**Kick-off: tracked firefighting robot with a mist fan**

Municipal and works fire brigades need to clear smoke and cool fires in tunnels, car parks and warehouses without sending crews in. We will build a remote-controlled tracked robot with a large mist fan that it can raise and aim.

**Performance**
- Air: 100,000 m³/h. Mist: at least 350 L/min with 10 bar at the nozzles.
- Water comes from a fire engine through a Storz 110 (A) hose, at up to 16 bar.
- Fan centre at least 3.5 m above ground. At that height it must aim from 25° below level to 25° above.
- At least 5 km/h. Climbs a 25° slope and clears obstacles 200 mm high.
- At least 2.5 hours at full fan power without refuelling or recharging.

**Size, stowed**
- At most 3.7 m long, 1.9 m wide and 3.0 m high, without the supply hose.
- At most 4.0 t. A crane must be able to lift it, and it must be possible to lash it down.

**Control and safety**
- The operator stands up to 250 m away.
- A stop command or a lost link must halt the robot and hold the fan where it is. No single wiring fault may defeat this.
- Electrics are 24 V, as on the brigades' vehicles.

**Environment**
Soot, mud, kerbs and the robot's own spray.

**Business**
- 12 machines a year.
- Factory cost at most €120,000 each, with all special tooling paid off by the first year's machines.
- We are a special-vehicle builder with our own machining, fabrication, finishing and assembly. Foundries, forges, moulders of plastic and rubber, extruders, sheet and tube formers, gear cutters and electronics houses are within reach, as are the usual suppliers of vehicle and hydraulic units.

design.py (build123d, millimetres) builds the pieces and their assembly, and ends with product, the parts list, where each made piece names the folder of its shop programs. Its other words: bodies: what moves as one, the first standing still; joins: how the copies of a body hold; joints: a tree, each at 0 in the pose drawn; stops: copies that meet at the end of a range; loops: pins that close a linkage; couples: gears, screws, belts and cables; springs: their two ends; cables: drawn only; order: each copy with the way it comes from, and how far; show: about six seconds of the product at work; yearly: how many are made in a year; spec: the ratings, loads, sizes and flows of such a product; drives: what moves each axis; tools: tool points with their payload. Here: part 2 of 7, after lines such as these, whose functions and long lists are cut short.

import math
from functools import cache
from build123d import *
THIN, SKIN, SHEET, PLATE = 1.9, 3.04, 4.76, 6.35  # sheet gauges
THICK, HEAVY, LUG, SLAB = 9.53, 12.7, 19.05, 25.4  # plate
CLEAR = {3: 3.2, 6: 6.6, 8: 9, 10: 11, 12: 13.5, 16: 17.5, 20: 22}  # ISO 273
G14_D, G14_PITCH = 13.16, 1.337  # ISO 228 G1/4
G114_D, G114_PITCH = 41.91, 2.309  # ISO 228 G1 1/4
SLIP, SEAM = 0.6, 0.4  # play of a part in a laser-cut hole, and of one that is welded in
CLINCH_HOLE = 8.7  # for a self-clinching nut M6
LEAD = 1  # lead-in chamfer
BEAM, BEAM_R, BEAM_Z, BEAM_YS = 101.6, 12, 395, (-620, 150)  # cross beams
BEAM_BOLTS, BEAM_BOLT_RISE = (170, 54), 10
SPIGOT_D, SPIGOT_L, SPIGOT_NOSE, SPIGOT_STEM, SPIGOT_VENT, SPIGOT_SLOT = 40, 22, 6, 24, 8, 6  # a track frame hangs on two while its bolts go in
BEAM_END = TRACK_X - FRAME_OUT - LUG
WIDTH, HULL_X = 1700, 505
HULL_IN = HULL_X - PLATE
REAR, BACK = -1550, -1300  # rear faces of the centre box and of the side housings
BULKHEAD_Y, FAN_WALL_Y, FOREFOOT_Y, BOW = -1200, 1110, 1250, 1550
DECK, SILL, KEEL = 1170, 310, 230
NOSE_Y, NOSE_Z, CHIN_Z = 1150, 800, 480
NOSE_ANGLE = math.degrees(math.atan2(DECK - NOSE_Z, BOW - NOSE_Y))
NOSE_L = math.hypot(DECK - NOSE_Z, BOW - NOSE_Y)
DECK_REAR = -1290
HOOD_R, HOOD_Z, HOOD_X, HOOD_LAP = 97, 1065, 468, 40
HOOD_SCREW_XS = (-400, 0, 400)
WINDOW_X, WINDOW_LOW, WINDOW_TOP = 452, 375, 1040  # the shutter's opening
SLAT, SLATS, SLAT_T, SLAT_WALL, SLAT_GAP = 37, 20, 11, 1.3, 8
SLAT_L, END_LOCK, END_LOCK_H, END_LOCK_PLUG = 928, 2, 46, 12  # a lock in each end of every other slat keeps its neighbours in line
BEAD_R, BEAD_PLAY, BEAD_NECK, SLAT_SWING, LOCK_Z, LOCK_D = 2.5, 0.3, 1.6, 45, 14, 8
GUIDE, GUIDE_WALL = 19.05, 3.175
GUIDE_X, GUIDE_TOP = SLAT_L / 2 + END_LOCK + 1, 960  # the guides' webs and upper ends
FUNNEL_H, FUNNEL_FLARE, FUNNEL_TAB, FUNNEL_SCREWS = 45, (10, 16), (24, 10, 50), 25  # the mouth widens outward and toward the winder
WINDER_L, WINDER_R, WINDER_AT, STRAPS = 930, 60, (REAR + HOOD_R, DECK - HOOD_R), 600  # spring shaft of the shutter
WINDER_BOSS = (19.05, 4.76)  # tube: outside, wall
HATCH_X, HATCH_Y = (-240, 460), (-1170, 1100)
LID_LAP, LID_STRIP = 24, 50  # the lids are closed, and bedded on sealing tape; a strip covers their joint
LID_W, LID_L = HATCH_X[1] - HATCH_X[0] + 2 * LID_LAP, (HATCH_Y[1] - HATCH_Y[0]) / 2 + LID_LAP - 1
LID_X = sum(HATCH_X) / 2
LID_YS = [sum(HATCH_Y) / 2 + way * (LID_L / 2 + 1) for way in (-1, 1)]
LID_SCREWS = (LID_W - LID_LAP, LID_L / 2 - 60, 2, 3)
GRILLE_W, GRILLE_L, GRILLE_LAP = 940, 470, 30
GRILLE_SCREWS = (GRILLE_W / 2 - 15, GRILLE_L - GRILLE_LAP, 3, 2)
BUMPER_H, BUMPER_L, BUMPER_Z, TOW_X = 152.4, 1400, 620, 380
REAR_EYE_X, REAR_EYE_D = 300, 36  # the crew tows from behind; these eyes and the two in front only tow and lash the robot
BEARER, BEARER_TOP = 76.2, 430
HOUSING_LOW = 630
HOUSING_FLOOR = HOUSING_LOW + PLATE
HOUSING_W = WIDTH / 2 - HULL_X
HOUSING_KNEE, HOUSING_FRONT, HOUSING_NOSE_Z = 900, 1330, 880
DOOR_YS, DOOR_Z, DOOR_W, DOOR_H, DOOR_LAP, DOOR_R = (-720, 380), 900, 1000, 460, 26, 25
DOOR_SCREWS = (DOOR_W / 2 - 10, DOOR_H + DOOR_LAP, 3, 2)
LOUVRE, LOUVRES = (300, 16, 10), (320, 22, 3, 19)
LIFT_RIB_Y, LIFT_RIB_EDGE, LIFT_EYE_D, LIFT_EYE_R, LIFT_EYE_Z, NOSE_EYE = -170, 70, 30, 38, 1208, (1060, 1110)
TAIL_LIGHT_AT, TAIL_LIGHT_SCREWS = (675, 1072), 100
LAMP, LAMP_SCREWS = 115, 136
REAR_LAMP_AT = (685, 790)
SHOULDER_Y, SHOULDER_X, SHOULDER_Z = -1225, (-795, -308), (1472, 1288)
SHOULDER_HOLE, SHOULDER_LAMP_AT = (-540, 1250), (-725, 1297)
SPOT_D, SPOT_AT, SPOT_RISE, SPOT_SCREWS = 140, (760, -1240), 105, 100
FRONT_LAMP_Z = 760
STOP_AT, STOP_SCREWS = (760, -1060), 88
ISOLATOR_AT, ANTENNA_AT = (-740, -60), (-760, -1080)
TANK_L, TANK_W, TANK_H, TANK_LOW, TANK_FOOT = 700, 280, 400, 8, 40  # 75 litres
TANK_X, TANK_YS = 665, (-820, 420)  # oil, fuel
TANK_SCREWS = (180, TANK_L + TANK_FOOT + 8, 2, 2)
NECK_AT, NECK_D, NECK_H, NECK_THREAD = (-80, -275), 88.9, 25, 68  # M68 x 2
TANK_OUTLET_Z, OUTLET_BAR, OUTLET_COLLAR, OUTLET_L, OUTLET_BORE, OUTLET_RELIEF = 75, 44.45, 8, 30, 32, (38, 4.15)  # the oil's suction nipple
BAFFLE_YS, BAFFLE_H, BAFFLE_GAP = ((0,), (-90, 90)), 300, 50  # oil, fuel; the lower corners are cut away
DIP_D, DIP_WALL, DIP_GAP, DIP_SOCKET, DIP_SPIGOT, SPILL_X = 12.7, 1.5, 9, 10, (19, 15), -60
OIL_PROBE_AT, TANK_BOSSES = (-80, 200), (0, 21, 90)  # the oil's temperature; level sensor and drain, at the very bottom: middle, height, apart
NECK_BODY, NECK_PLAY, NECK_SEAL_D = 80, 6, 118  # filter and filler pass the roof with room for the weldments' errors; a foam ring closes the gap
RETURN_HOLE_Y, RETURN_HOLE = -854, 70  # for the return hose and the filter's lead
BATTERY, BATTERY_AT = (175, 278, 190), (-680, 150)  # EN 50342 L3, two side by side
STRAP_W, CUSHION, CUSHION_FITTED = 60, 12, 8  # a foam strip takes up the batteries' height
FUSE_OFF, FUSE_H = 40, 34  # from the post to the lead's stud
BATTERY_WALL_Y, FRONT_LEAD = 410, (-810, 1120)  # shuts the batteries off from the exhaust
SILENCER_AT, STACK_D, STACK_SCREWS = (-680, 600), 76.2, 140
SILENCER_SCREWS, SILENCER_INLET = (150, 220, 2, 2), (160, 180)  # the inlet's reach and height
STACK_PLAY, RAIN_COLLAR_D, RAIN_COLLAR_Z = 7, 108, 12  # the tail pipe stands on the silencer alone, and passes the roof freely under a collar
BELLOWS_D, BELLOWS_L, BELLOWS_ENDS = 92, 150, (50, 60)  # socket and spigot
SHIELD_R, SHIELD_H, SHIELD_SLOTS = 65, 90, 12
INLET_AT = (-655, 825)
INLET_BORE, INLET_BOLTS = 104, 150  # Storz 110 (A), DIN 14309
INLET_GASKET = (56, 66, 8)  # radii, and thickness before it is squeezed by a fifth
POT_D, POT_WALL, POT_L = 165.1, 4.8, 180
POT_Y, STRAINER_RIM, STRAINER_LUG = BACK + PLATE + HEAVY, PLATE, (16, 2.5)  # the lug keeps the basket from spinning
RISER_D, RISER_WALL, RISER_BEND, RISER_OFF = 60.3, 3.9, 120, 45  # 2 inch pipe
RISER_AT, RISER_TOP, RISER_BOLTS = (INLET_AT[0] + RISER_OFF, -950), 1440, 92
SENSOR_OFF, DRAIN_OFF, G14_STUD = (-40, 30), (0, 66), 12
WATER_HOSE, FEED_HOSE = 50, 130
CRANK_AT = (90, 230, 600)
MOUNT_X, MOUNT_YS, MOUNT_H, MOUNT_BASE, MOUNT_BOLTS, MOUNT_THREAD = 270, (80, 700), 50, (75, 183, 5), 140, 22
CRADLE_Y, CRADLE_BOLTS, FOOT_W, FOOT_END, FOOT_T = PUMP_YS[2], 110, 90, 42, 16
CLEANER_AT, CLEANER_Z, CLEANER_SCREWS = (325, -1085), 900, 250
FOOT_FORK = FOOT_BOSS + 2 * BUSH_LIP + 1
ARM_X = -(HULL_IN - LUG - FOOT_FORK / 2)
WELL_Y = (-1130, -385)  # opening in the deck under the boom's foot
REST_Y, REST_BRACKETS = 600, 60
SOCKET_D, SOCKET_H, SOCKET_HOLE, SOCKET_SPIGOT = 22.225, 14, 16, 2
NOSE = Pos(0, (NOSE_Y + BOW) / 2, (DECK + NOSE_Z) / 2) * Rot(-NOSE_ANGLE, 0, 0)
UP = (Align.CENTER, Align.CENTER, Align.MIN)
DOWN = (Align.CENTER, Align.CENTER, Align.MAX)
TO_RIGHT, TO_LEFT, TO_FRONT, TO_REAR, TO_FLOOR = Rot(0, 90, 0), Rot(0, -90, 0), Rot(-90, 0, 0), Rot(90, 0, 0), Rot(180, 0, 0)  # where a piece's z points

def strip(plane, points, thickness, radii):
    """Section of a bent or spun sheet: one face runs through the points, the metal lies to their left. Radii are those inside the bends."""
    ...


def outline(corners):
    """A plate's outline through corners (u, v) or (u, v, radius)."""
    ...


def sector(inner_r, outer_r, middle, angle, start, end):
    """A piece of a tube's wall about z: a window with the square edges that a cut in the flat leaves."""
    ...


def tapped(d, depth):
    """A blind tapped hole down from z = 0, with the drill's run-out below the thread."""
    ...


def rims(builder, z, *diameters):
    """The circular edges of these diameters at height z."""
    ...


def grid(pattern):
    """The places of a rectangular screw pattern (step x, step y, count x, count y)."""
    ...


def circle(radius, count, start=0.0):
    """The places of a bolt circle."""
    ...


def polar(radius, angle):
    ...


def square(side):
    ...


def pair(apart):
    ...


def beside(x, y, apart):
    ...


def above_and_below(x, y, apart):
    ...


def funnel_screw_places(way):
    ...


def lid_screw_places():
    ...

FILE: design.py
@cache
def make_deck():
    toe = polar(NOSE_L - 24, -NOSE_ANGLE)
    with BuildPart() as deck:
        extrude(strip(Plane.YZ, [(NOSE_Y + toe[0], DECK + toe[1]), (NOSE_Y, DECK), (DECK_REAR, DECK)], PLATE, 10), amount=HULL_IN, both=True)
        with BuildSketch(Plane.XY.offset(DECK)):
            with Locations((LID_X, sum(HATCH_Y) / 2)):
                RectangleRounded(HATCH_X[1] - HATCH_X[0], HATCH_Y[1] - HATCH_Y[0], 30)
            with Locations((ARM_X, sum(WELL_Y) / 2)):
                Rectangle(FOOT_FORK + 2 * LUG, WELL_Y[1] - WELL_Y[0])
            with Locations(lid_screw_places() + [(x, DECK_REAR + HOOD_LAP / 2) for x in HOOD_SCREW_XS]):
                Circle(6 / 2)
            with Locations((ARM_X, REST_Y)):
                Circle(CLEAR[8] / 2)
        extrude(amount=-PLATE, mode=Mode.SUBTRACT)
        with BuildSketch(Plane(NOSE)):
            RectangleRounded(GRILLE_W - 2 * GRILLE_LAP, GRILLE_L - 2 * GRILLE_LAP, 30)
            with Locations(grid(GRILLE_SCREWS)):
                Circle(6 / 2)
        extrude(amount=-PLATE, mode=Mode.SUBTRACT)
    return deck.part


@cache
def make_rest_bracket():
    """Two of them carry the deck under the boom's rest."""
    tip, top = ARM_X + 45, DECK - PLATE
    with BuildPart() as bracket:
        with BuildSketch(Plane.XZ):
            Polygon((-HULL_IN, top), (-HULL_IN, top - 220), (20 - HULL_IN, top - 220), (tip, top - 30), (tip, top), align=None)
        extrude(amount=PLATE / 2, both=True)
    return bracket.part


@cache
def make_bow_plate():
    heel = FOREFOOT_Y + 14
    with BuildPart() as bow:
        extrude(strip(Plane.YZ, [(heel, SILL + (CHIN_Z - SILL) * 14 / (BOW - FOREFOOT_Y)), (BOW, CHIN_Z), (BOW, NOSE_Z - 8)], PLATE, 14), amount=HULL_IN, both=True)
        with BuildSketch(Plane.XZ.offset(-BOW)):
            with Locations((0, (BUMPER_Z + BUMPER_H / 2 + NOSE_Z) / 2 - 2)):
                with GridLocations(220, 30, 4, 2):
                    SlotOverall(190, 16)
        extrude(amount=PLATE, mode=Mode.SUBTRACT)
    return bow.part


def box_tube(wide, high, wall, corner, length):
    with BuildPart() as tube:
        with BuildSketch(Plane.YZ):
            RectangleRounded(wide, high, corner)
            RectangleRounded(wide - 2 * wall, high - 2 * wall, corner - wall, mode=Mode.SUBTRACT)
        extrude(amount=length / 2, both=True)
    return tube.part


@cache
def make_cross_beam():
    return box_tube(BEAM, BEAM, PLATE, BEAM_R, 2 * BEAM_END)


@cache
def make_bumper():
    return box_tube(BEAM, BUMPER_H, SHEET, BEAM_R, BUMPER_L)


@cache
def make_bumper_cap():
    with BuildPart() as cap:
        with BuildSketch(Plane.YZ):
            RectangleRounded(BEAM - 4, BUMPER_H - 4, BEAM_R - 2)
            with Locations((0, 24 - BUMPER_H / 2)):
                Circle(4, mode=Mode.SUBTRACT)  # vent and drain
        extrude(amount=SHEET / 2, both=True)
    return cap.part


@cache
def make_beam_flange():
    with BuildPart() as flange:
        with BuildSketch(Plane.YZ):
            RectangleRounded(BEAM_BOLTS[0] + 56, BEAM + 38, 15)
            with Locations([(u, v + BEAM_BOLT_RISE) for u, v in grid((*BEAM_BOLTS, 2, 2))]):
                Circle(16 / 2, mode=Mode.SUBTRACT)
            Circle((SPIGOT_STEM + SEAM) / 2, mode=Mode.SUBTRACT)
        extrude(amount=LUG / 2, both=True)
    return flange.part


@cache
def make_beam_spigot():
    """Welded from behind into a beam's flange, whose face is z = 0. Its bore vents the beam."""
    with BuildPart() as spigot:
        Cylinder(SPIGOT_D / 2, SPIGOT_L, align=UP)
        chamfer(rims(spigot, SPIGOT_L, SPIGOT_D), SPIGOT_NOSE)
        Cylinder(SPIGOT_STEM / 2, LUG - SPIGOT_NOSE, align=DOWN)
        Hole(SPIGOT_VENT / 2)
    return spigot.part


@cache
def make_tow_eye():
    with BuildPart() as eye:
        with BuildSketch(Plane.YZ):
            add(outline([(0, -58), (95, -35, 30), (95, 35, 30), (0, 58)]))
            with Locations((52, 0)):
                Circle(20, mode=Mode.SUBTRACT)
        extrude(amount=LUG / 2, both=True)
    return eye.part


@cache
def make_rear_eye():
    """Under the bay's floor; it leads the pull to the bulkhead and the belly."""
    with BuildPart() as eye:
        with BuildSketch(Plane.YZ):
            add(outline([(REAR + PLATE, SILL), (REAR + PLATE, KEEL, 40), (BULKHEAD_Y, KEEL), (BULKHEAD_Y, SILL)]))
            with Locations((REAR + 50, (SILL + KEEL) / 2)):
                Circle(REAR_EYE_D / 2, mode=Mode.SUBTRACT)
        extrude(amount=LUG / 2, both=True)
    return eye.part


BEARER_YS, PUMP_BEARER_YS = (BEAM_YS[1] + BEAM / 2, FAN_WALL_Y), (BEAM_YS[0] + BEAM / 2, BEAM_YS[1] - BEAM / 2)


def bearer_holes(mount_ys):
    return [place for y in mount_ys for place in above_and_below(BEARER / 2, CRANK_AT[1] + y, MOUNT_BOLTS)]


def bearer(ends, mount_ys):
    with BuildPart() as angle:
        with BuildSketch(Plane.XZ.offset(-ends[0])):
            Polygon((0, 0), (0, BEARER), (HEAVY, BEARER), (HEAVY, HEAVY), (BEARER, HEAVY), (BEARER, 0), align=None)
        extrude(amount=ends[0] - ends[1])
        with Locations(bearer_holes(mount_ys)):
            Hole(12 / 2)
    return angle.part


@cache
def make_engine_bearer():
    return bearer(BEARER_YS, MOUNT_YS)


@cache
def make_pump_bearer():
    return bearer(PUMP_BEARER_YS, [CRADLE_Y])


@cache
def make_pump_cradle():
    with BuildPart() as cradle:
        with BuildSketch():
            RectangleRounded(2 * (MOUNT_X + FOOT_END), FOOT_W, 20)
            with Locations(pair(2 * MOUNT_X)):
                Circle(CLEAR[16] / 2, mode=Mode.SUBTRACT)
            with Locations(pair(CRADLE_BOLTS)):
                Circle(CLEAR[12] / 2, mode=Mode.SUBTRACT)
        extrude(amount=LUG)
    return cradle.part


def lid(intake):
    with BuildPart() as cover:
        with BuildSketch():
            RectangleRounded(LID_W, LID_L, 20)
            with Locations(grid(LID_SCREWS)):
                Circle(CLEAR[6] / 2, mode=Mode.SUBTRACT)
            if intake:
                with Locations((CLEANER_AT[0] - LID_X, CLEANER_AT[1] - LID_YS[0])):
                    Circle(60, mode=Mode.SUBTRACT)  # lifts off over the rain cap
        extrude(amount=SKIN)
    return cover.part


@cache
def make_pump_lid():
    return lid(True)


@cache
def make_engine_lid():
    return lid(False)


@cache
def make_lid_strip():
    """Welded on the engine's lid, it laps over the pumps' lid."""
    with BuildPart() as lap:
        with BuildSketch():
            RectangleRounded(LID_W, LID_STRIP, 6)
        extrude(amount=SKIN)
    return lap.part


@cache
def make_grille():
    with BuildPart() as grille:
        with BuildSketch():
            RectangleRounded(GRILLE_W, GRILLE_L, 20)
            with Locations(grid(GRILLE_SCREWS)):
                Circle(CLEAR[6] / 2, mode=Mode.SUBTRACT)
            with GridLocations(GRILLE_W / 2 - GRILLE_LAP, 28, 2, 14):
                SlotOverall(GRILLE_W / 2 - GRILLE_LAP - 20, 18, mode=Mode.SUBTRACT)
        extrude(amount=SKIN)
    return grille.part


# ================================================================ roller shutter
# Curtain, funnels and winder are a shutter maker's parts. With the knurled screw out, the winder's spring rolls the curtain up to its stop; the bottom slat
# stays in the guides, and a cord on its inside draws it down again. The slats' hinges have no joints here
BEAD_Z = SLAT + SLAT_WALL + BEAD_R + 2 * BEAD_PLAY


def slat_hollow():
    half, wall, top = SLAT_T / 2, SLAT_WALL, SLAT - SLAT_GAP
    side = [(half - wall, 2 * (wall + BEAD_R + BEAD_PLAY)), (half - wall, top - 11), (half - 1 - wall, top - 5.4), (1.5, top - wall)]
    return outline([*side, *((-u, v) for u, v in side[::-1])])


@cache
def slat_section(hinged):
    """A bead on top hinges in the socket of the next slat, through SLAT_SWING toward the winder. The bottom slat has a solid foot."""
    half, top, socket = SLAT_T / 2, SLAT - SLAT_GAP, BEAD_R + BEAD_PLAY
    centre = SLAT_WALL + socket
    side = [(half - 1.2, 0), (half, 6), (half, top - 11), (half - 1, top - 5), (2.4, top), (BEAD_NECK / 2, top), (BEAD_NECK / 2, SLAT + centre)]
    with BuildSketch() as section:
        Polygon(*side, *((-u, v) for u, v in side[::-1]), align=None)
        add(slat_hollow(), mode=Mode.SUBTRACT)
        with Locations((0, BEAD_Z)):
            Circle(BEAD_R)
        if hinged:
            with Locations((0, centre)):
                Circle(socket, mode=Mode.SUBTRACT)
            with Locations([Pos(0, centre) * Rot(0, 0, swing) for swing in (0, SLAT_SWING / 2, SLAT_SWING)]):
                Rectangle(BEAD_NECK + 0.5, 2 * centre, align=(Align.CENTER, Align.MAX), mode=Mode.SUBTRACT)
    return section.sketch


@cache
def make_slat():
    with BuildPart() as slat:
        with BuildSketch(Plane.YZ):
            add(slat_section(True))
        extrude(amount=SLAT_L / 2, both=True)
    return slat.part


@cache
def make_bottom_slat():
    with BuildPart() as slat:
        with BuildSketch(Plane.YZ):
            add(slat_section(False))
        extrude(amount=SLAT_L / 2, both=True)
        with Locations(Pos(0, 0, LOCK_Z) * TO_FRONT):
            Hole(LOCK_D / 2)  # a screw through the sill locks the shutter here
    return slat.part


@cache
def make_end_lock():
    """x = 0 on the slat's end; its plate covers both hinges."""
    with BuildPart() as lock:
        with BuildSketch(Plane.YZ):
            with Locations((0, 1)):
                RectangleRounded(SLAT_T, END_LOCK_H, 5, align=(Align.CENTER, Align.MIN))
        extrude(amount=END_LOCK)
        with BuildSketch(Plane.YZ):
            add(slat_hollow())
        extrude(amount=-END_LOCK_PLUG)
    return lock.part


def funnel(way):
    """Stands on a guide's end, and is screwed to the rear frame beside it. The origin is on the guide's web, in the curtain's plane."""
    half, slot, lip = GUIDE / 2, GUIDE / 2 - GUIDE_WALL, GUIDE_WALL - GUIDE
    (outward, inward), (tab_w, tab_t, tab_h) = FUNNEL_FLARE, FUNNEL_TAB
    edge = GUIDE_WALL + 1 + tab_w

    def section(x0, x1, y0, y1):
        return outline([(way * x, y) for x, y in ((x0, y0), (x1, y0), (x1, y1), (x0, y1))[::way]])
    with BuildPart() as mouth:
        for mode, low, high in ((Mode.ADD, (edge, -half, half), (edge, -half, half + inward)), (Mode.SUBTRACT, (0, -slot, slot), (outward, 1 - half, slot + inward))):
            for z, limits in ((0, low), (FUNNEL_H, high)):
                with BuildSketch(Plane.XY.offset(z)):
                    add(section(lip, *limits))
            loft(ruled=True, mode=mode)
        with BuildSketch():
            add(section(edge - tab_w, edge, -half, tab_t - half))
        extrude(amount=-tab_h)
        with Locations([Pos(x - way * GUIDE_X, 0, z - GUIDE_TOP) * TO_FRONT for x, z in funnel_screw_places(way)]):
            Hole(CLEAR[6] / 2)
    return mouth.part


@cache
def make_left_funnel():
    return funnel(-1)


@cache
def make_right_funnel():
    return funnel(1)


GUIDE_L = GUIDE_TOP - SILL - PLATE


@cache
def make_shutter_guide():
    with BuildPart() as guide:
        with BuildSketch():
            Rectangle(GUIDE, GUIDE, align=(Align.CENTER, Align.MIN))
            with Locations((0, GUIDE_WALL)):
                Rectangle(GUIDE - 2 * GUIDE_WALL, GUIDE, align=(Align.CENTER, Align.MIN), mode=Mode.SUBTRACT)
        extrude(amount=GUIDE_L)
    return guide.part


@cache
def make_hood():
    with BuildPart() as hood:
        extrude(strip(Plane.YZ, [(REAR, WINDOW_TOP), (REAR, DECK), (DECK_REAR + HOOD_LAP, DECK)], SKIN, HOOD_R), amount=HOOD_X - 1, both=True)
        with Locations([(x, DECK_REAR + HOOD_LAP / 2, DECK + SKIN) for x in HOOD_SCREW_XS]):
            Hole(CLEAR[6] / 2, SKIN)
        with Locations([Pos(x, REAR - SKIN, WINDOW_TOP + 12) * TO_REAR for x in HOOD_SCREW_XS]):
            Hole(CLEAR[6] / 2, SKIN)
    return hood.part


@cache
def make_winder_boss():
    with BuildPart() as tube:
        Cylinder(WINDER_BOSS[0] / 2, HULL_IN - WINDER_L / 2, align=UP)
        Hole(WINDER_BOSS[0] / 2 - WINDER_BOSS[1])
    return tube.part


@cache
def make_winder_shaft():
    """The fixed part, which anchors the spring. One end is telescopic."""
    with BuildPart() as shaft:
        Cylinder(10, WINDER_L)
        with Locations([(0, 0, u) for u, _ in pair(WINDER_L - 100)]):
            Cylinder(20, 16)  # bearings
        with Locations(Pos(0, 0, WINDER_L / 2), Pos(0, 0, -WINDER_L / 2) * TO_FLOOR):
            add(tapped(8, 20), mode=Mode.SUBTRACT)
    return shaft.part


@cache
def make_winder_drum():
    with BuildPart() as drum:
        Cylinder(25, WINDER_L - 60)
        with Locations([(0, 0, u) for u, _ in pair(STRAPS)]):
            Cylinder(WINDER_R, 30)  # the slats wind on these
        Cylinder(20.05, WINDER_L - 83.8, mode=Mode.SUBTRACT)
        Hole(10.05)
    return drum.part


CLIP_H = 12


@cache
def make_strap_clip():
    """Grips the top slat's bead, which lies on the origin, and carries a strap."""
    with BuildPart() as clip:
        with BuildSketch(Plane.YZ):
            add(outline([(-4.5, -4, 2), (4.5, -4, 2), (4.5, 4), (2, CLIP_H), (-2, CLIP_H), (-4.5, 4)]))
            Circle(BEAD_R, mode=Mode.SUBTRACT)
            Rectangle(BEAD_NECK + 0.5, 2 * BEAD_R, align=(Align.CENTER, Align.MAX), mode=Mode.SUBTRACT)
        extrude(amount=15, both=True)
    return clip.part


# ================================================================ side housings
ROOF_W = HOUSING_W - PLATE
ROOF_X = HULL_X + ROOF_W / 2
HOUSING_START = BACK + PLATE
LIFT_EYE_X = HULL_X + ROOF_W - LIFT_EYE_R


def housing_back(way):
    with BuildPart() as wall:
        with BuildSketch(Plane.XZ):
            with Locations((way * (HULL_X + HOUSING_W / 2), (HOUSING_LOW + DECK) / 2)):
                Rectangle(HOUSING_W, DECK - HOUSING_LOW)
            with Locations(beside(way * TAIL_LIGHT_AT[0], TAIL_LIGHT_AT[1], TAIL_LIGHT_SCREWS) + (above_and_below(*REAR_LAMP_AT, LAMP_SCREWS) if way > 0 else [])):
                Circle(6 / 2, mode=Mode.SUBTRACT)
            with Locations([(way * TAIL_LIGHT_AT[0], TAIL_LIGHT_AT[1])] + ([REAR_LAMP_AT] if way > 0 else [])):
                Circle(7, mode=Mode.SUBTRACT)  # lamp leads
            if way < 0:
                with Locations(INLET_AT):
                    Circle(INLET_GASKET[1] + 5, mode=Mode.SUBTRACT)  # the gasket spreads in it, and the wall limits its squeeze
                    with Locations(square(INLET_BOLTS)):
                        Circle(CLEAR[10] / 2, mode=Mode.SUBTRACT)
        extrude(amount=-PLATE)
    return wall.part


@cache
def make_left_back():
    return housing_back(-1)


@cache
def make_right_back():
    return housing_back(1)


def tank_screw_places():
    return [(TANK_X + u, y + v) for y in TANK_YS for u, v in grid(TANK_SCREWS)]


STRAP_SCREWS = 2 * BATTERY[0] + 60


def housing_floor(way, screws):
    """screws: the places of the tapped holes, by their size."""
    with BuildPart() as floor:
        with BuildSketch():
            with Locations((way * ROOF_X, HOUSING_START)):
                Rectangle(ROOF_W, HOUSING_FRONT - HOUSING_START, align=(Align.CENTER, Align.MIN))
            for d, places in screws.items():
                with Locations(places):
                    Circle(d / 2, mode=Mode.SUBTRACT)
            with Locations((way * ROOF_X, LIFT_RIB_Y)):
                Circle(10, mode=Mode.SUBTRACT)  # drain
        extrude(amount=PLATE)
    return floor.part


@cache
def make_left_floor():
    return housing_floor(-1, {6: above_and_below(*BATTERY_AT, STRAP_SCREWS), 8: [(SILENCER_AT[0] + u, SILENCER_AT[1] + v) for u, v in grid(SILENCER_SCREWS)]})


@cache
def make_right_floor():
    return housing_floor(1, {6: tank_screw_places()})


ROOF_SCREWS = {-1: [*beside(*ISOLATOR_AT, STOP_SCREWS), *beside(*SILENCER_AT, STACK_SCREWS + 20), ANTENNA_AT], 1: [*beside(*SPOT_AT, SPOT_SCREWS), *beside(*STOP_AT, STOP_SCREWS)]}


def roof_nut_places(way):
    """On the roof's inner face; z points into the housing."""
    return [*(Pos(x, y, DECK - SKIN) * TO_FLOOR for x, y in ROOF_SCREWS[way]),
            *(Pos(x, HOUSING_FRONT - SKIN, z) * TO_REAR for x, z in above_and_below(way * ROOF_X, FRONT_LAMP_Z, LAMP_SCREWS))]


def housing_roof(way, holes):
    line = [(HOUSING_FRONT, HOUSING_FLOOR), (HOUSING_FRONT, HOUSING_NOSE_Z), (HOUSING_KNEE, DECK), (HOUSING_START, DECK)]
    with BuildPart() as roof:
        extrude(strip(Plane.YZ.offset(way * ROOF_X), line, SKIN, (40, 300)), amount=ROOF_W / 2, both=True)
        with Locations(roof_nut_places(way)):
            Hole(CLINCH_HOLE / 2, SKIN)
        for (x, y), d in holes:
            with Locations((x, y, DECK)):
                Hole(d / 2, SKIN)
        with Locations(Pos(way * ROOF_X, HOUSING_FRONT, FRONT_LAMP_Z) * TO_FRONT):
            Hole(7, SKIN)
        with Locations((way * LIFT_EYE_X, LIFT_RIB_Y, DECK)):
            Box(2 * (LIFT_EYE_R + SEAM), HEAVY + 2 * SEAM, SKIN, align=DOWN, mode=Mode.SUBTRACT)
    return roof.part


def neck_place(y):
    return TANK_X + NECK_AT[0], y + NECK_AT[1]


SHOULDER_LEAD, LEAD_HOLE = (SHOULDER_LAMP_AT[0], SHOULDER_Y + 60), 25


@cache
def make_left_roof():
    return housing_roof(-1, [(RISER_AT, RISER_D + 1), (SILENCER_AT, STACK_D + 2 * STACK_PLAY), (ISOLATOR_AT, 44), (SHOULDER_LEAD, LEAD_HOLE)])


@cache
def make_right_roof():
    return housing_roof(1, [*((neck_place(y), NECK_BODY + 2 * NECK_PLAY) for y in TANK_YS), (SPOT_AT, 14), (STOP_AT, 14), ((neck_place(0)[0], RETURN_HOLE_Y), RETURN_HOLE)])


@cache
def make_battery_wall():
    with BuildPart() as wall:
        with BuildSketch(Plane.XZ):
            with Locations((-ROOF_X, HOUSING_FLOOR)):
                Rectangle(ROOF_W, DECK - SKIN - HOUSING_FLOOR, align=(Align.CENTER, Align.MIN))
            with Locations(FRONT_LEAD):
                Circle(LEAD_HOLE / 2, mode=Mode.SUBTRACT)
        extrude(amount=SKIN / 2, both=True)
    return wall.part


@cache
def make_lifting_rib():
    """A frame across a housing, between its doors; its eye stands through the roof."""
    outer, roof, top = HULL_X + ROOF_W, DECK - SKIN, LIFT_EYE_Z + LIFT_EYE_R
    inner = LIFT_EYE_X - LIFT_EYE_R
    with BuildPart() as rib:
        with BuildSketch(Plane.XZ):
            add(outline([(HULL_X, HOUSING_FLOOR), (outer, HOUSING_FLOOR), (outer, top, LIFT_EYE_R - 1), (inner, top, LIFT_EYE_R - 1), (inner, roof), (HULL_X, roof)]))
            with Locations((LIFT_EYE_X, LIFT_EYE_Z)):
                Circle(LIFT_EYE_D / 2, mode=Mode.SUBTRACT)
            with Locations((ROOF_X, (HOUSING_FLOOR + roof) / 2)):
                RectangleRounded(ROOF_W - 2 * LIFT_RIB_EDGE, roof - HOUSING_FLOOR - 2 * LIFT_RIB_EDGE, 50, mode=Mode.SUBTRACT)  # air passes here
            with Locations((ROOF_X, HOUSING_FLOOR)):
                Circle(12, mode=Mode.SUBTRACT)  # over the drain
        extrude(amount=HEAVY / 2, both=True)
    return rib.part


@cache
def make_housing_side():
    corners = [(HOUSING_START, HOUSING_LOW), (HOUSING_FRONT, HOUSING_LOW, 10), (HOUSING_FRONT, HOUSING_NOSE_Z, 40 + SKIN), (HOUSING_KNEE, DECK, 300 + SKIN), (HOUSING_START, DECK)]
    with BuildPart() as side:
        with BuildSketch(Plane.YZ):
            add(outline(corners))
            with Locations(NOSE_EYE):
                add(outline([(-LIFT_EYE_R, -3 * LIFT_EYE_R), (LIFT_EYE_R, -3 * LIFT_EYE_R), (LIFT_EYE_R, LIFT_EYE_R, LIFT_EYE_R - 1), (-LIFT_EYE_R, LIFT_EYE_R, LIFT_EYE_R - 1)]))
                Circle(LIFT_EYE_D / 2, mode=Mode.SUBTRACT)
            with Locations([(y, DOOR_Z) for y in DOOR_YS]):
                RectangleRounded(DOOR_W, DOOR_H, DOOR_R, mode=Mode.SUBTRACT)
                with Locations(grid(DOOR_SCREWS)):
                    Circle(6 / 2, mode=Mode.SUBTRACT)
        extrude(amount=PLATE / 2, both=True)
    return side.part


@cache
def make_door():
    """Its y points up."""
    long, wide, high = LOUVRE
    with BuildPart() as hood:
        with BuildSketch(Plane.YZ):
            Polygon((-wide / 2, 0), (wide / 2, 0), (-wide / 2, high), align=None)
        extrude(amount=long / 2, both=True)
        with BuildSketch(Plane.XZ):
            Trapezoid(long, high, 45, align=(Align.CENTER, Align.MIN))
        extrude(amount=wide, both=True, mode=Mode.INTERSECT)
    with BuildPart() as door:
        with BuildSketch():
            RectangleRounded(DOOR_W + 2 * DOOR_LAP, DOOR_H + 2 * DOOR_LAP, DOOR_R)
            with Locations(grid(DOOR_SCREWS)):
                Circle(CLEAR[6] / 2, mode=Mode.SUBTRACT)
        extrude(amount=THIN)
        for z, mode in ((THIN, Mode.ADD), (0, Mode.SUBTRACT)):
            with Locations([(u, v, z) for u, v in grid(LOUVRES)]):
                add(hood.part, mode=mode)
    return door.part


SHOULDER_SLOPE = math.degrees(math.atan2(SHOULDER_Z[1] - SHOULDER_Z[0], SHOULDER_X[1] - SHOULDER_X[0]))


@cache
def make_shoulder_plate():
    """Guards the boom's foot and its hoses from behind, and carries a lamp. A flange stiffens its sloping edge."""
    (left, right), bend = SHOULDER_X, 10 + PLATE
    edge = Plane(origin=(left, 0, SHOULDER_Z[0]), x_dir=(0, 1, 0), z_dir=(polar(1, SHOULDER_SLOPE)[0], 0, polar(1, SHOULDER_SLOPE)[1]))
    length = math.hypot(right - left, SHOULDER_Z[1] - SHOULDER_Z[0])
    roots = [edge.from_local_coords((0, -bend, along)) for along in (0, length)]
    with BuildPart() as plate:
        with BuildSketch(Plane.XZ):
            Polygon((roots[0].X, DECK), (roots[1].X, DECK), (roots[1].X, roots[1].Z), (roots[0].X, roots[0].Z), align=None)
            with Locations(SHOULDER_HOLE):
                Circle(18, mode=Mode.SUBTRACT)
            with Locations(SHOULDER_LAMP_AT):
                Circle(7, mode=Mode.SUBTRACT)
            with Locations(above_and_below(*SHOULDER_LAMP_AT, LAMP_SCREWS)):
                Circle(6 / 2, mode=Mode.SUBTRACT)
        extrude(amount=-PLATE)
        extrude(strip(edge, [(60, 0), (0, 0), (0, -bend - 1)], PLATE, 10), amount=length)
    return plate.part


@cache
def make_tank_side():
    """One side of a tank and half its bottom."""
    half = TANK_W / 2
    with BuildPart() as side:
        extrude(strip(Plane.XZ, [(0, TANK_LOW), (half, TANK_LOW), (half, TANK_H - SKIN)], SKIN, 4), amount=TANK_L / 2 - SKIN, both=True)
        fillet(side.edges().filter_by(Axis.X).group_by(Axis.Z)[-1], 4)
    return side.part


def on_tank_end(x, z):
    return Pos(x, TANK_L / 2, z) * TO_FRONT


TANK_PORTS = [on_tank_end(x, z) for x, z in beside(*TANK_BOSSES)]
OIL_OUTLET, OIL_PROBE, FUEL_OUTLET, FUEL_SPILL = on_tank_end(0, TANK_OUTLET_Z), on_tank_end(*OIL_PROBE_AT), Pos(0, 0, TANK_H), Pos(SPILL_X, 0, TANK_H)


def saddle(outlet, outlet_d, port):
    """Top, both ends and the feet of a tank."""
    half = TANK_L / 2
    line = [(half + TANK_FOOT, SKIN), (half, SKIN), (half, TANK_H), (-half, TANK_H), (-half, SKIN), (-half - TANK_FOOT, SKIN)]
    with BuildPart() as shell:
        extrude(strip(Plane.YZ, line, SKIN, 4), amount=TANK_W / 2, both=True)
        with Locations([(u, v, SKIN) for u, v in grid(TANK_SCREWS)]):
            Hole(CLEAR[6] / 2, SKIN)
        with Locations((*NECK_AT, TANK_H)):
            Hole(NECK_THREAD / 2 + 2, SKIN)
        with Locations(outlet):
            Hole(outlet_d / 2, SKIN)
        with Locations(port, *TANK_PORTS):
            Hole(SOCKET_HOLE / 2, SKIN)
    return shell.part


@cache
def make_tank_saddle():
    return saddle(OIL_OUTLET, OUTLET_BORE, OIL_PROBE)


@cache
def make_fuel_saddle():
    return saddle(FUEL_OUTLET, DIP_SPIGOT[0] + SEAM, FUEL_SPILL)


@cache
def make_tank_baffle():
    half = TANK_W / 2 - SKIN
    with BuildPart() as baffle:
        with BuildSketch(Plane.XZ) as shape:
            Rectangle(2 * half, BAFFLE_H, align=(Align.CENTER, Align.MIN))
            chamfer(shape.vertices().group_by(Axis.Y)[0], BAFFLE_GAP)
        extrude(amount=SKIN / 2, both=True)
    return baffle.part


@cache
def make_tank_neck():
    with BuildPart() as neck:
        Cylinder(NECK_D / 2, NECK_H, align=UP)
        Hole(NECK_THREAD / 2)
        chamfer(rims(neck, NECK_H, NECK_D), LEAD)
    return neck.part


@cache
def make_oil_outlet():
    """A weld nipple G1 1/4 for the suction cock."""
    with BuildPart() as nipple:
        Cylinder(OUTLET_BAR / 2, OUTLET_COLLAR, align=UP)
        Cylinder(OUTLET_RELIEF[0] / 2, OUTLET_L, align=UP)
        with Locations((0, 0, OUTLET_L)):
            Cylinder(G114_D / 2, OUTLET_L - OUTLET_COLLAR - OUTLET_RELIEF[1], align=DOWN)
        Hole(OUTLET_BORE / 2)
        chamfer(rims(nipple, OUTLET_L, G114_D), LEAD)
    return nipple.part


@cache
def make_fuel_outlet():
    """Welded into the tank's top, z = 0: G1/4 above for the cock, and a socket below for the dip tube."""
    spigot, depth = DIP_SPIGOT
    with BuildPart() as port:
        Cylinder(SOCKET_D / 2, SOCKET_H, align=UP)
        Cylinder(spigot / 2, depth, align=DOWN)
        Hole(round(G14_D - G14_PITCH, 1) / 2)
        with Locations((0, 0, SOCKET_H)):
            Hole(G14_D / 2, G14_STUD)
        with Locations((0, 0, -depth)):
            Cylinder((DIP_D + SEAM / 2) / 2, DIP_SOCKET, align=UP, mode=Mode.SUBTRACT)
    return port.part


DIP_LOW = TANK_LOW + SKIN + DIP_GAP
DIP_L = TANK_H - DIP_SPIGOT[1] + DIP_SOCKET - DIP_LOW


@cache
def make_dip_tube():
    with BuildPart() as tube:
        Cylinder(DIP_D / 2, DIP_L, align=UP)
        Hole(DIP_D / 2 - DIP_WALL)
    return tube.part


# Ball valves along z, from the face that meets the tank's port; the stem points to +y. stud is a male thread under that face, if there is one.
OIL_COCK = dict(thread=G114_D, deep=18, stud=0, long=86, flats=49, bore=32, ball=44.8, stem=10, high=63, lever=(10, 115, 19))
FUEL_COCK = dict(thread=G14_D, deep=9, stud=9, long=33, flats=20, bore=8, ball=11.2, stem=5, high=27, lever=(12, 12, 6))


def ball_place(size):
    return Pos(0, 0, (size["long"] - size["stud"]) / 2)


def cock_body(size):
    with BuildPart() as body:
        with BuildSketch():
            RegularPolygon(size["flats"] / 2, 6, major_radius=False)
        extrude(amount=size["long"])
        if size["stud"]:
            Cylinder(size["thread"] / 2, size["stud"], align=DOWN)
        with Locations(ball_place(size) * TO_FRONT):
            Cylinder(size["stem"] / 2 + 3, size["high"] - 10, align=UP)
            Cylinder(size["stem"] / 2 + 0.1, size["high"], align=UP, mode=Mode.SUBTRACT)
            Sphere(size["ball"] / 2 + 0.15, mode=Mode.SUBTRACT)
        Hole(size["bore"] / 2)
        with Locations([(0, 0, z) for z in ((size["long"],) if size["stud"] else (size["long"], size["deep"]))]):
            Cylinder(size["thread"] / 2, size["deep"], align=DOWN, mode=Mode.SUBTRACT)
    return body.part


def cock_handle(size):
    """Ball, stem and lever, standing open; the origin is in the ball."""
    back, reach, wide = size["lever"]
    with BuildPart() as handle:
        with Locations(TO_FRONT):
            Sphere(size["ball"] / 2)
            Cylinder(size["stem"] / 2, size["high"], align=UP)
        Cylinder(size["bore"] / 2, size["long"], mode=Mode.SUBTRACT)
        with BuildSketch(Plane.XZ.offset(-size["high"])):
            with Locations((0, (reach - back) / 2)):
                SlotOverall(back + reach, wide, rotation=90)
        extrude(amount=9.7)
    return handle.part


@cache
def make_oil_cock():
    return cock_body(OIL_COCK)


@cache
def make_oil_cock_lever():
    return cock_handle(OIL_COCK)


@cache
def make_fuel_cock():
    return cock_body(FUEL_COCK)


@cache
def make_fuel_cock_lever():
    return cock_handle(FUEL_COCK)


# A hose's swaged end: a swivelling stud below z = 0, and an elbow whose ferrule points to +x.
OIL_ELBOW = dict(thread=G114_D, stud=16, flats=50, rise=60, reach=110, pipe=40, ferrule=54, bore=31)
FUEL_ELBOW = dict(thread=G14_D, stud=8, flats=19, rise=20, reach=45, pipe=10, ferrule=18, bore=6)


def hose_elbow(size):
    rise, reach = size["rise"], size["reach"]
    with BuildPart() as elbow:
        with BuildLine(Plane.XZ) as way:
            FilletPolyline((0, -size["stud"]), (0, rise), (reach, rise), radius=size["pipe"])
        with BuildSketch():
            RegularPolygon(size["flats"] / 2, 6, major_radius=False)
        extrude(amount=rise / 4)
        Cylinder(size["thread"] / 2, size["stud"], align=DOWN)
        with Locations(Pos(reach, 0, rise) * TO_LEFT):
            Cylinder(size["ferrule"] / 2, reach / 2, align=UP)
        for d, mode in ((size["pipe"], Mode.ADD), (size["bore"], Mode.SUBTRACT)):
            with BuildSketch(Plane.XY.offset(-size["stud"])):
                Circle(d / 2)
            sweep(path=way.wire(), mode=mode)
    return elbow.part


@cache
def make_oil_elbow():
    return hose_elbow(OIL_ELBOW)


@cache
def make_fuel_elbow():
    return hose_elbow(FUEL_ELBOW)


def threaded_socket():
    """A G1/4 port, welded into a wall whose face is z = 0."""
    with BuildPart() as socket:
        Cylinder(SOCKET_D / 2, SOCKET_H, align=UP)
        Cylinder(SOCKET_HOLE / 2 - 0.1, SOCKET_SPIGOT, align=DOWN)
        Hole(G14_D / 2)
    return socket.part

@cache
def make_tank_boss():
    return threaded_socket()


@cache
def make_drain_valve():
    """Opens when its hose is screwed on in place of the cap."""
    with BuildPart() as valve:
        add(make_drain_plug())
        Cylinder(7, 16, align=UP)
        with Locations((0, 0, 14)):
            Cylinder(9, 14, align=UP)
    return valve.part


NECK_TOP = HOUSING_FLOOR + TANK_H + NECK_H
HEAD_SEAT, FILTER_INLET, FILTER_TOP = (DECK - NECK_TOP + rise for rise in (CUSHION_FITTED, 51, 96))


@cache
def make_return_filter():
    """Tank-top filter; z = 0 on the tank's neck."""
    with BuildPart() as body:
        Cylinder(NECK_THREAD / 2, 22, align=DOWN)
        Cylinder(30, 180, align=DOWN)
        Cylinder(NECK_BODY / 2, HEAD_SEAT, align=UP)
        with Locations((0, 0, HEAD_SEAT)):
            Cylinder(68, FILTER_TOP - HEAD_SEAT, align=UP)
        fillet(rims(body, HEAD_SEAT, 136), 8)
        with Locations(Pos(0, 0, FILTER_INLET) * TO_FRONT):
            Cylinder(24, 85, align=UP)  # inlet
    return body.part


@cache
def make_filter_lid():
    with BuildPart() as cap:
        Cylinder(76, 20, align=UP)
        fillet(rims(cap, 20, 152), 6)
        Cylinder(11, 62, align=UP)  # clogging switch
        with Locations((0, 0, 54)):
            Cylinder(20, 16, align=UP)  # breather
    return cap.part


@cache
def make_fuel_filler():
    with BuildPart() as filler:
        Cylinder(NECK_THREAD / 2, 22, align=DOWN)
        Cylinder(NECK_BODY / 2, HEAD_SEAT, align=UP)
        with Locations((0, 0, HEAD_SEAT)):
            Cylinder(52, 32, align=UP)
            with Locations(circle(55, 10)):
                Cylinder(7, 32, align=UP, mode=Mode.SUBTRACT)  # grip
            Cylinder(NECK_SEAL_D / 2 + 1, 4, align=UP)
        with Locations((0, 0, -22)):
            Cylinder(28, HEAD_SEAT + 22, align=UP, mode=Mode.SUBTRACT)
    return filler.part


@cache
def make_neck_seal():
    with BuildPart() as ring:
        Cylinder(NECK_SEAL_D / 2, CUSHION, align=UP)
        Hole(NECK_BODY / 2 + 1)
    return ring.part


@cache
def make_battery():
    wide, long, high = BATTERY
    with BuildPart() as battery:
        Box(long, wide, high - 20, align=UP)
        Box(long, wide - 70, high, align=UP)
        with Locations([(u, wide / 2 - 18, high - 20) for u, _ in pair(long - 60)]):
            Cylinder(9, 18, align=UP)  # posts
    return battery.part


@cache
def make_battery_tray():
    with BuildPart() as tray:
        with BuildSketch():
            RectangleRounded(BATTERY[1] + 36, STRAP_SCREWS + 36, 10)
            Rectangle(BATTERY[1] + 2 * SLIP, 2 * BATTERY[0] + 2 * SLIP, mode=Mode.SUBTRACT)
            with Locations(above_and_below(0, 0, STRAP_SCREWS)):
                Circle(CLEAR[6] / 2, mode=Mode.SUBTRACT)
        extrude(amount=PLATE)
    return tray.part


@cache
def make_battery_strap():
    half, high = BATTERY[0] + 5, BATTERY[2] - PLATE + CUSHION_FITTED
    line = [(-half - 40, 0), (-half, 0), (-half, high), (half, high), (half, 0), (half + 40, 0)]
    line = [(u - math.copysign(SKIN, u) if 0 < k < 5 else u, v) for k, (u, v) in enumerate(line)]
    with BuildPart() as strap:
        extrude(strip(Plane.YZ, line, SKIN, 4), amount=STRAP_W / 2, both=True)
        with Locations([(0, u, SKIN) for u, _ in pair(STRAP_SCREWS)]):
            Hole(CLEAR[6] / 2, SKIN)
    return strap.part


@cache
def make_battery_cushion():
    with BuildPart() as cushion:
        Box(STRAP_W - 4, 2 * BATTERY[0] - 20, CUSHION, align=DOWN)
    return cushion.part


@cache
def make_main_fuse():
    """Clamps on the post, and covers it."""
    with BuildPart() as terminal:
        with BuildSketch():
            with Locations((-FUSE_OFF / 2, 0)):
                RectangleRounded(FUSE_OFF + 30, 30, 8)
        extrude(amount=FUSE_H)
        Cylinder(9, 16, align=UP, mode=Mode.SUBTRACT)
    return terminal.part


SILENCER_H, SILENCER_SPIGOT, SILENCER_FOOT = 370, 65, 5


@cache
def make_silencer():
    with BuildPart() as silencer:
        Box(SILENCER_SCREWS[0] + 30, SILENCER_SCREWS[1] + 30, SILENCER_FOOT, align=UP)
        with Locations(grid(SILENCER_SCREWS)):
            Hole(CLEAR[8] / 2)
        with Locations((0, 0, SILENCER_FOOT)):
            Cylinder(100, SILENCER_H - SILENCER_FOOT, align=UP)
        fillet(rims(silencer, SILENCER_H, 200), 25)
        Cylinder(SPIGOT_R, SILENCER_H + SILENCER_SPIGOT, align=UP)
        with Locations(Pos(0, 0, SILENCER_INLET[1]) * TO_FRONT):
            Cylinder(SPIGOT_R, SILENCER_INLET[0], align=UP)
    return silencer.part


STACK_WALL, STACK_BEND, STACK_RISE, STACK_END, STACK_LAP = 2.4, 150, 75, 40, 30
STACK_TURN, STACK_AIM = 100, -60  # the mouth looks down, forward and out, so that no spray falls in
SPIGOT_R = STACK_D / 2 - STACK_WALL - 0.5
STACK_LOW = HOUSING_FLOOR + SILENCER_H + SILENCER_SPIGOT - STACK_LAP - DECK - SHEET
DOWNPIPE_RUN, BELLOWS_LAP = 245, BELLOWS_L + sum(BELLOWS_ENDS) - STACK_LAP  # from the silencer toward the engine; from the bellows' mouth to the pipe's end
DOWNPIPE_AT = Vector(SILENCER_AT[0], SILENCER_AT[1] + SILENCER_INLET[0] - STACK_LAP, HOUSING_FLOOR + SILENCER_INLET[1])
BELLOWS_AT = DOWNPIPE_AT + Vector(DOWNPIPE_RUN + BELLOWS_LAP, STACK_END + STACK_BEND, 0)


@cache
def make_downpipe():
    """From the silencer's inlet. It is wrapped in lagging"""
    with BuildPart() as pipe:
        with BuildLine() as way:
            FilletPolyline((0, 0), (0, STACK_END + STACK_BEND), (DOWNPIPE_RUN, STACK_END + STACK_BEND), radius=STACK_BEND)
        with BuildSketch(Plane.XZ):
            Circle(STACK_D / 2)
            Circle(STACK_D / 2 - STACK_WALL, mode=Mode.SUBTRACT)
        sweep(path=way.wire())
    return pipe.part


@cache
def make_exhaust_bellows():
    """Along z from its socket, which laps the turbocharger's outlet. It takes the engine's movement on its mounts."""
    socket, spigot = BELLOWS_ENDS
    with BuildPart() as bellows:
        with Locations((0, 0, socket)):
            Cylinder(BELLOWS_D / 2, BELLOWS_L, align=UP)  # braid over the convolutions
        fillet(bellows.edges().filter_by(GeomType.CIRCLE), 6)
        Cylinder(STACK_D / 2, socket, align=UP)
        Cylinder(SPIGOT_R, socket + BELLOWS_L + spigot, align=UP)
        Cylinder(STACK_D / 2 - STACK_WALL, socket, align=UP, mode=Mode.SUBTRACT)
        Hole(SPIGOT_R - 1.5)
    return bellows.part


@cache
def make_exhaust_clamp():
    """A stepped band seals the lap joint; z = 0 on the outer pipe's end."""
    with BuildPart() as band:
        Cylinder(STACK_D / 2 + 1.5, 50)
        with Locations((-STACK_D / 2 - 10, 0)):
            Box(24, 14, 50)
            with Locations([Pos(-2, 0, z) * TO_FRONT for z in (-13, 13)]):
                Cylinder(6.5, 30)  # its two bolts
        Cylinder(STACK_D / 2, 25, align=UP, mode=Mode.SUBTRACT)
        Hole(SPIGOT_R)
    return band.part


@cache
def make_tail_pipe():
    with BuildPart() as pipe:
        with BuildLine(Plane.XZ) as way:
            Line((0, STACK_LOW), (0, STACK_RISE))
            JernArc(start=(0, STACK_RISE), tangent=(0, 1), radius=STACK_BEND, arc_size=STACK_TURN)
            end = polar(STACK_BEND, STACK_TURN)
            PolarLine((end[0] - STACK_BEND, STACK_RISE + end[1]), STACK_END, 90 + STACK_TURN)
        with BuildSketch(Plane.XY.offset(STACK_LOW)):
            Circle(STACK_D / 2)
            Circle(STACK_D / 2 - STACK_WALL, mode=Mode.SUBTRACT)
        sweep(path=way.wire())
    return pipe.part


@cache
def make_stack_plate():
    with BuildPart() as plate:
        with BuildSketch():
            RectangleRounded(STACK_SCREWS + 44, 2 * SHIELD_R + 20, 30)
            Circle(STACK_D / 2 + STACK_PLAY, mode=Mode.SUBTRACT)
            with Locations(pair(STACK_SCREWS + 20)):
                Circle(CLEAR[6] / 2, mode=Mode.SUBTRACT)
        extrude(amount=SHEET)
    return plate.part


@cache
def make_rain_collar():
    with BuildPart() as collar:
        Cylinder(RAIN_COLLAR_D / 2, THIN, align=UP)
        Hole((STACK_D + SEAM) / 2)
    return collar.part


SHIELD_CUTS = [(360 * (k + 0.5) / SHIELD_SLOTS, 9, z, z + 26) for k in range(SHIELD_SLOTS) for z in (12, 52)]


@cache
def make_heat_shield():
    with BuildPart() as shield:
        Cylinder(SHIELD_R + THIN, SHIELD_H, align=UP)
        Hole(SHIELD_R)
        add([sector(SHIELD_R - 1, SHIELD_R + 3, *cut) for cut in SHIELD_CUTS], mode=Mode.SUBTRACT)
    return shield.part


# ================================================================ water inlet
@cache
def make_inlet_flange():
    with BuildPart() as flange:
        with BuildSketch():
            RectangleRounded(INLET_BOLTS + 44, INLET_BOLTS + 44, 20)
            Circle(INLET_BORE / 2, mode=Mode.SUBTRACT)
            Rectangle(STRAINER_LUG[0] + SLIP, INLET_BORE / 2 + STRAINER_LUG[1], align=(Align.CENTER, Align.MIN), mode=Mode.SUBTRACT)
            with Locations(square(INLET_BOLTS)):
                Circle(10 / 2, mode=Mode.SUBTRACT)
        extrude(amount=HEAVY)
    return flange.part


@cache
def make_inlet_gasket():
    with BuildPart() as gasket:
        Cylinder(INLET_GASKET[1], INLET_GASKET[2])
        Hole(INLET_GASKET[0])
    return gasket.part


@cache
def make_strainer_pot():
    with BuildPart() as pot:
        Cylinder(POT_D / 2, POT_L, align=UP)
        Hole(POT_D / 2 - POT_WALL)
    return pot.part


@cache
def make_pot_end():
    with BuildPart() as end:
        with BuildSketch():
            Circle(POT_D / 2 + 6)
            with Locations((RISER_OFF, 0)):
                Circle((RISER_D + SEAM) / 2, mode=Mode.SUBTRACT)
            with Locations(SENSOR_OFF, DRAIN_OFF):
                Circle(G14_D / 2, mode=Mode.SUBTRACT)  # drain plug and pressure sensor
        extrude(amount=HEAVY)
    return end.part


RISER_RUN, RISER_H = RISER_AT[1] - POT_Y - POT_L, RISER_TOP - INLET_AT[1] - 4


@cache
def make_riser():
    with BuildPart() as pipe:
        with BuildLine(Plane.YZ) as way:
            FilletPolyline((0, 0), (RISER_RUN, 0), (RISER_RUN, RISER_H), radius=RISER_BEND)
        with BuildSketch(Plane.XZ):
            Circle(RISER_D / 2)
            Circle(RISER_D / 2 - RISER_WALL, mode=Mode.SUBTRACT)
        sweep(path=way.wire())
    return pipe.part


@cache
def make_riser_flange():
    with BuildPart() as flange:
        with BuildSketch():
            RectangleRounded(RISER_BOLTS + 30, RISER_BOLTS + 30, 14)
            Circle((RISER_D + SEAM) / 2, mode=Mode.SUBTRACT)
            with Locations(square(RISER_BOLTS)):
                Circle(10 / 2, mode=Mode.SUBTRACT)
        extrude(amount=-HEAVY)
    return flange.part


@cache
def make_strainer():
    """Mesh basket; the coupling clamps its rim, inside the gasket."""
    with BuildPart() as basket:
        Cylinder(INLET_GASKET[0] - 0.5, STRAINER_RIM, align=UP)
        Cylinder((INLET_BORE - SLIP) / 2, STRAINER_RIM + HEAVY, align=UP)
        Box(STRAINER_LUG[0], (INLET_BORE - SLIP) / 2 + STRAINER_LUG[1], STRAINER_RIM + HEAVY, align=(Align.CENTER, Align.MIN, Align.MIN))
        Cylinder(INLET_BORE / 2 - 2, 160, align=UP)
        Cylinder(INLET_BORE / 2 - 3.5, 158.5, align=UP, mode=Mode.SUBTRACT)
        Box(6, INLET_BORE - 4, STRAINER_RIM, align=UP)  # to pull it out by
        with Locations((0, 0, 90)):
            with PolarLocations(INLET_BORE / 2, 18):
                Box(12, 8, 115, mode=Mode.SUBTRACT)
    return basket.part


@cache
def make_storz_coupling():
    """The fixed Storz 110 half on its flange, with the hose's half locked on."""
    with BuildPart() as coupling:
        with BuildSketch():
            RectangleRounded(INLET_BOLTS + 36, INLET_BOLTS + 36, 18)
            with Locations(square(INLET_BOLTS)):
                Circle(CLEAR[10] / 2, mode=Mode.SUBTRACT)
        extrude(amount=12)
        with BuildSketch(Plane.XZ):
            Polygon((0, 12), (66, 12), (66, 28), (88, 34), (88, 62), (84, 64), (88, 66), (88, 94), (68, 102), (68, 125), (0, 125), align=None)
        revolve(axis=Axis.Z)
        with Locations((0, 0, 64)):
            with PolarLocations(88, 4):
                Box(8, 16, 52)  # spanner ribs
        Hole(INLET_BORE / 2 - 3.5)
    return coupling.part


VALVE_OUT = (150, 0, 70)


@cache
def make_water_valve():
    """Angle ball valve with its 24 V actuator on top."""
    with BuildPart() as valve:
        with BuildSketch():
            RectangleRounded(RISER_BOLTS + 30, RISER_BOLTS + 30, 14)
            with Locations(square(RISER_BOLTS)):
                Circle(CLEAR[10] / 2, mode=Mode.SUBTRACT)
        extrude(amount=12)
        Cylinder(36, VALVE_OUT[2], align=UP)
        with Locations((0, 0, VALVE_OUT[2])):
            Sphere(38)
        with Locations(Pos(0, 0, VALVE_OUT[2]) * TO_RIGHT):
            Cylinder(34, VALVE_OUT[0] - 20, align=UP)
            Cylinder(WATER_HOSE / 2, VALVE_OUT[0], align=UP)
            Cylinder(20, VALVE_OUT[0], align=UP, mode=Mode.SUBTRACT)
        Cylinder(26, VALVE_OUT[2] + 12, align=UP, mode=Mode.SUBTRACT)
        with BuildSketch(Plane.XY.offset(VALVE_OUT[2] + 26)):
            with Locations((110, 0)):
                RectangleRounded(100, 84, 15)
        extrude(amount=58)
    return valve.part


@cache
def make_pressure_sensor():
    with BuildPart() as sensor:
        Cylinder(G14_D / 2, G14_STUD, align=DOWN)
        with BuildSketch():
            RegularPolygon(11, 6, major_radius=False)
        extrude(amount=10)
        Cylinder(10, 55, align=UP)
    return sensor.part


@cache
def make_oil_probe():
    with BuildPart() as sensor:
        add(make_pressure_sensor())
        Cylinder(3, 50, align=DOWN)
    return sensor.part


@cache
def make_drain_plug():
    with BuildPart() as plug:
        Cylinder(G14_D / 2, G14_STUD, align=DOWN)
        with BuildSketch():
            RegularPolygon(9.5, 6, major_radius=False)
        extrude(amount=8)
    return plug.part


# ================================================================ power pack and electrics: bought units, drawn to their outer sizes
def rod(diameter, start, end):
    """A round feature of a bought unit, from one point to another."""
    way = Vector(end) - Vector(start)
    return Solid.make_cylinder(diameter / 2, way.length, Plane(origin=start, z_dir=way))


def block(xs, ys, zs, radius=0):
    """A block of a bought unit between these limits, its edges along y rounded."""
    with BuildPart() as lump:
        with BuildSketch(Plane.XZ.offset(-ys[0])):
            add(outline([(x, z, radius) if radius else (x, z) for x, z in ((xs[0], zs[0]), (xs[1], zs[0]), (xs[1], zs[1]), (xs[0], zs[1]))]))
        extrude(amount=ys[0] - ys[1])
    return lump.part


ENGINE_FOOT = BEARER_TOP + MOUNT_H - CRANK_AT[2]
COMPRESSOR_PORT, MANIFOLD_PORT, THERMOSTAT_PORT, CHARGE_HOSE = (-285, 460, 505), (230, 560, 350), (-150, 728, 400), 63  # where the hoses leave the engine
JACKET = 10  # insulation on manifold, turbine and outlet keeps their heat from hoses and loom


def jacketed(diameter, start, end):
    """A round part of the exhaust in its jacket."""
    beyond = (Vector(end) - Vector(start)).normalized() * JACKET
    return rod(diameter + 2 * JACKET, Vector(start) - beyond, Vector(end) + beyond)
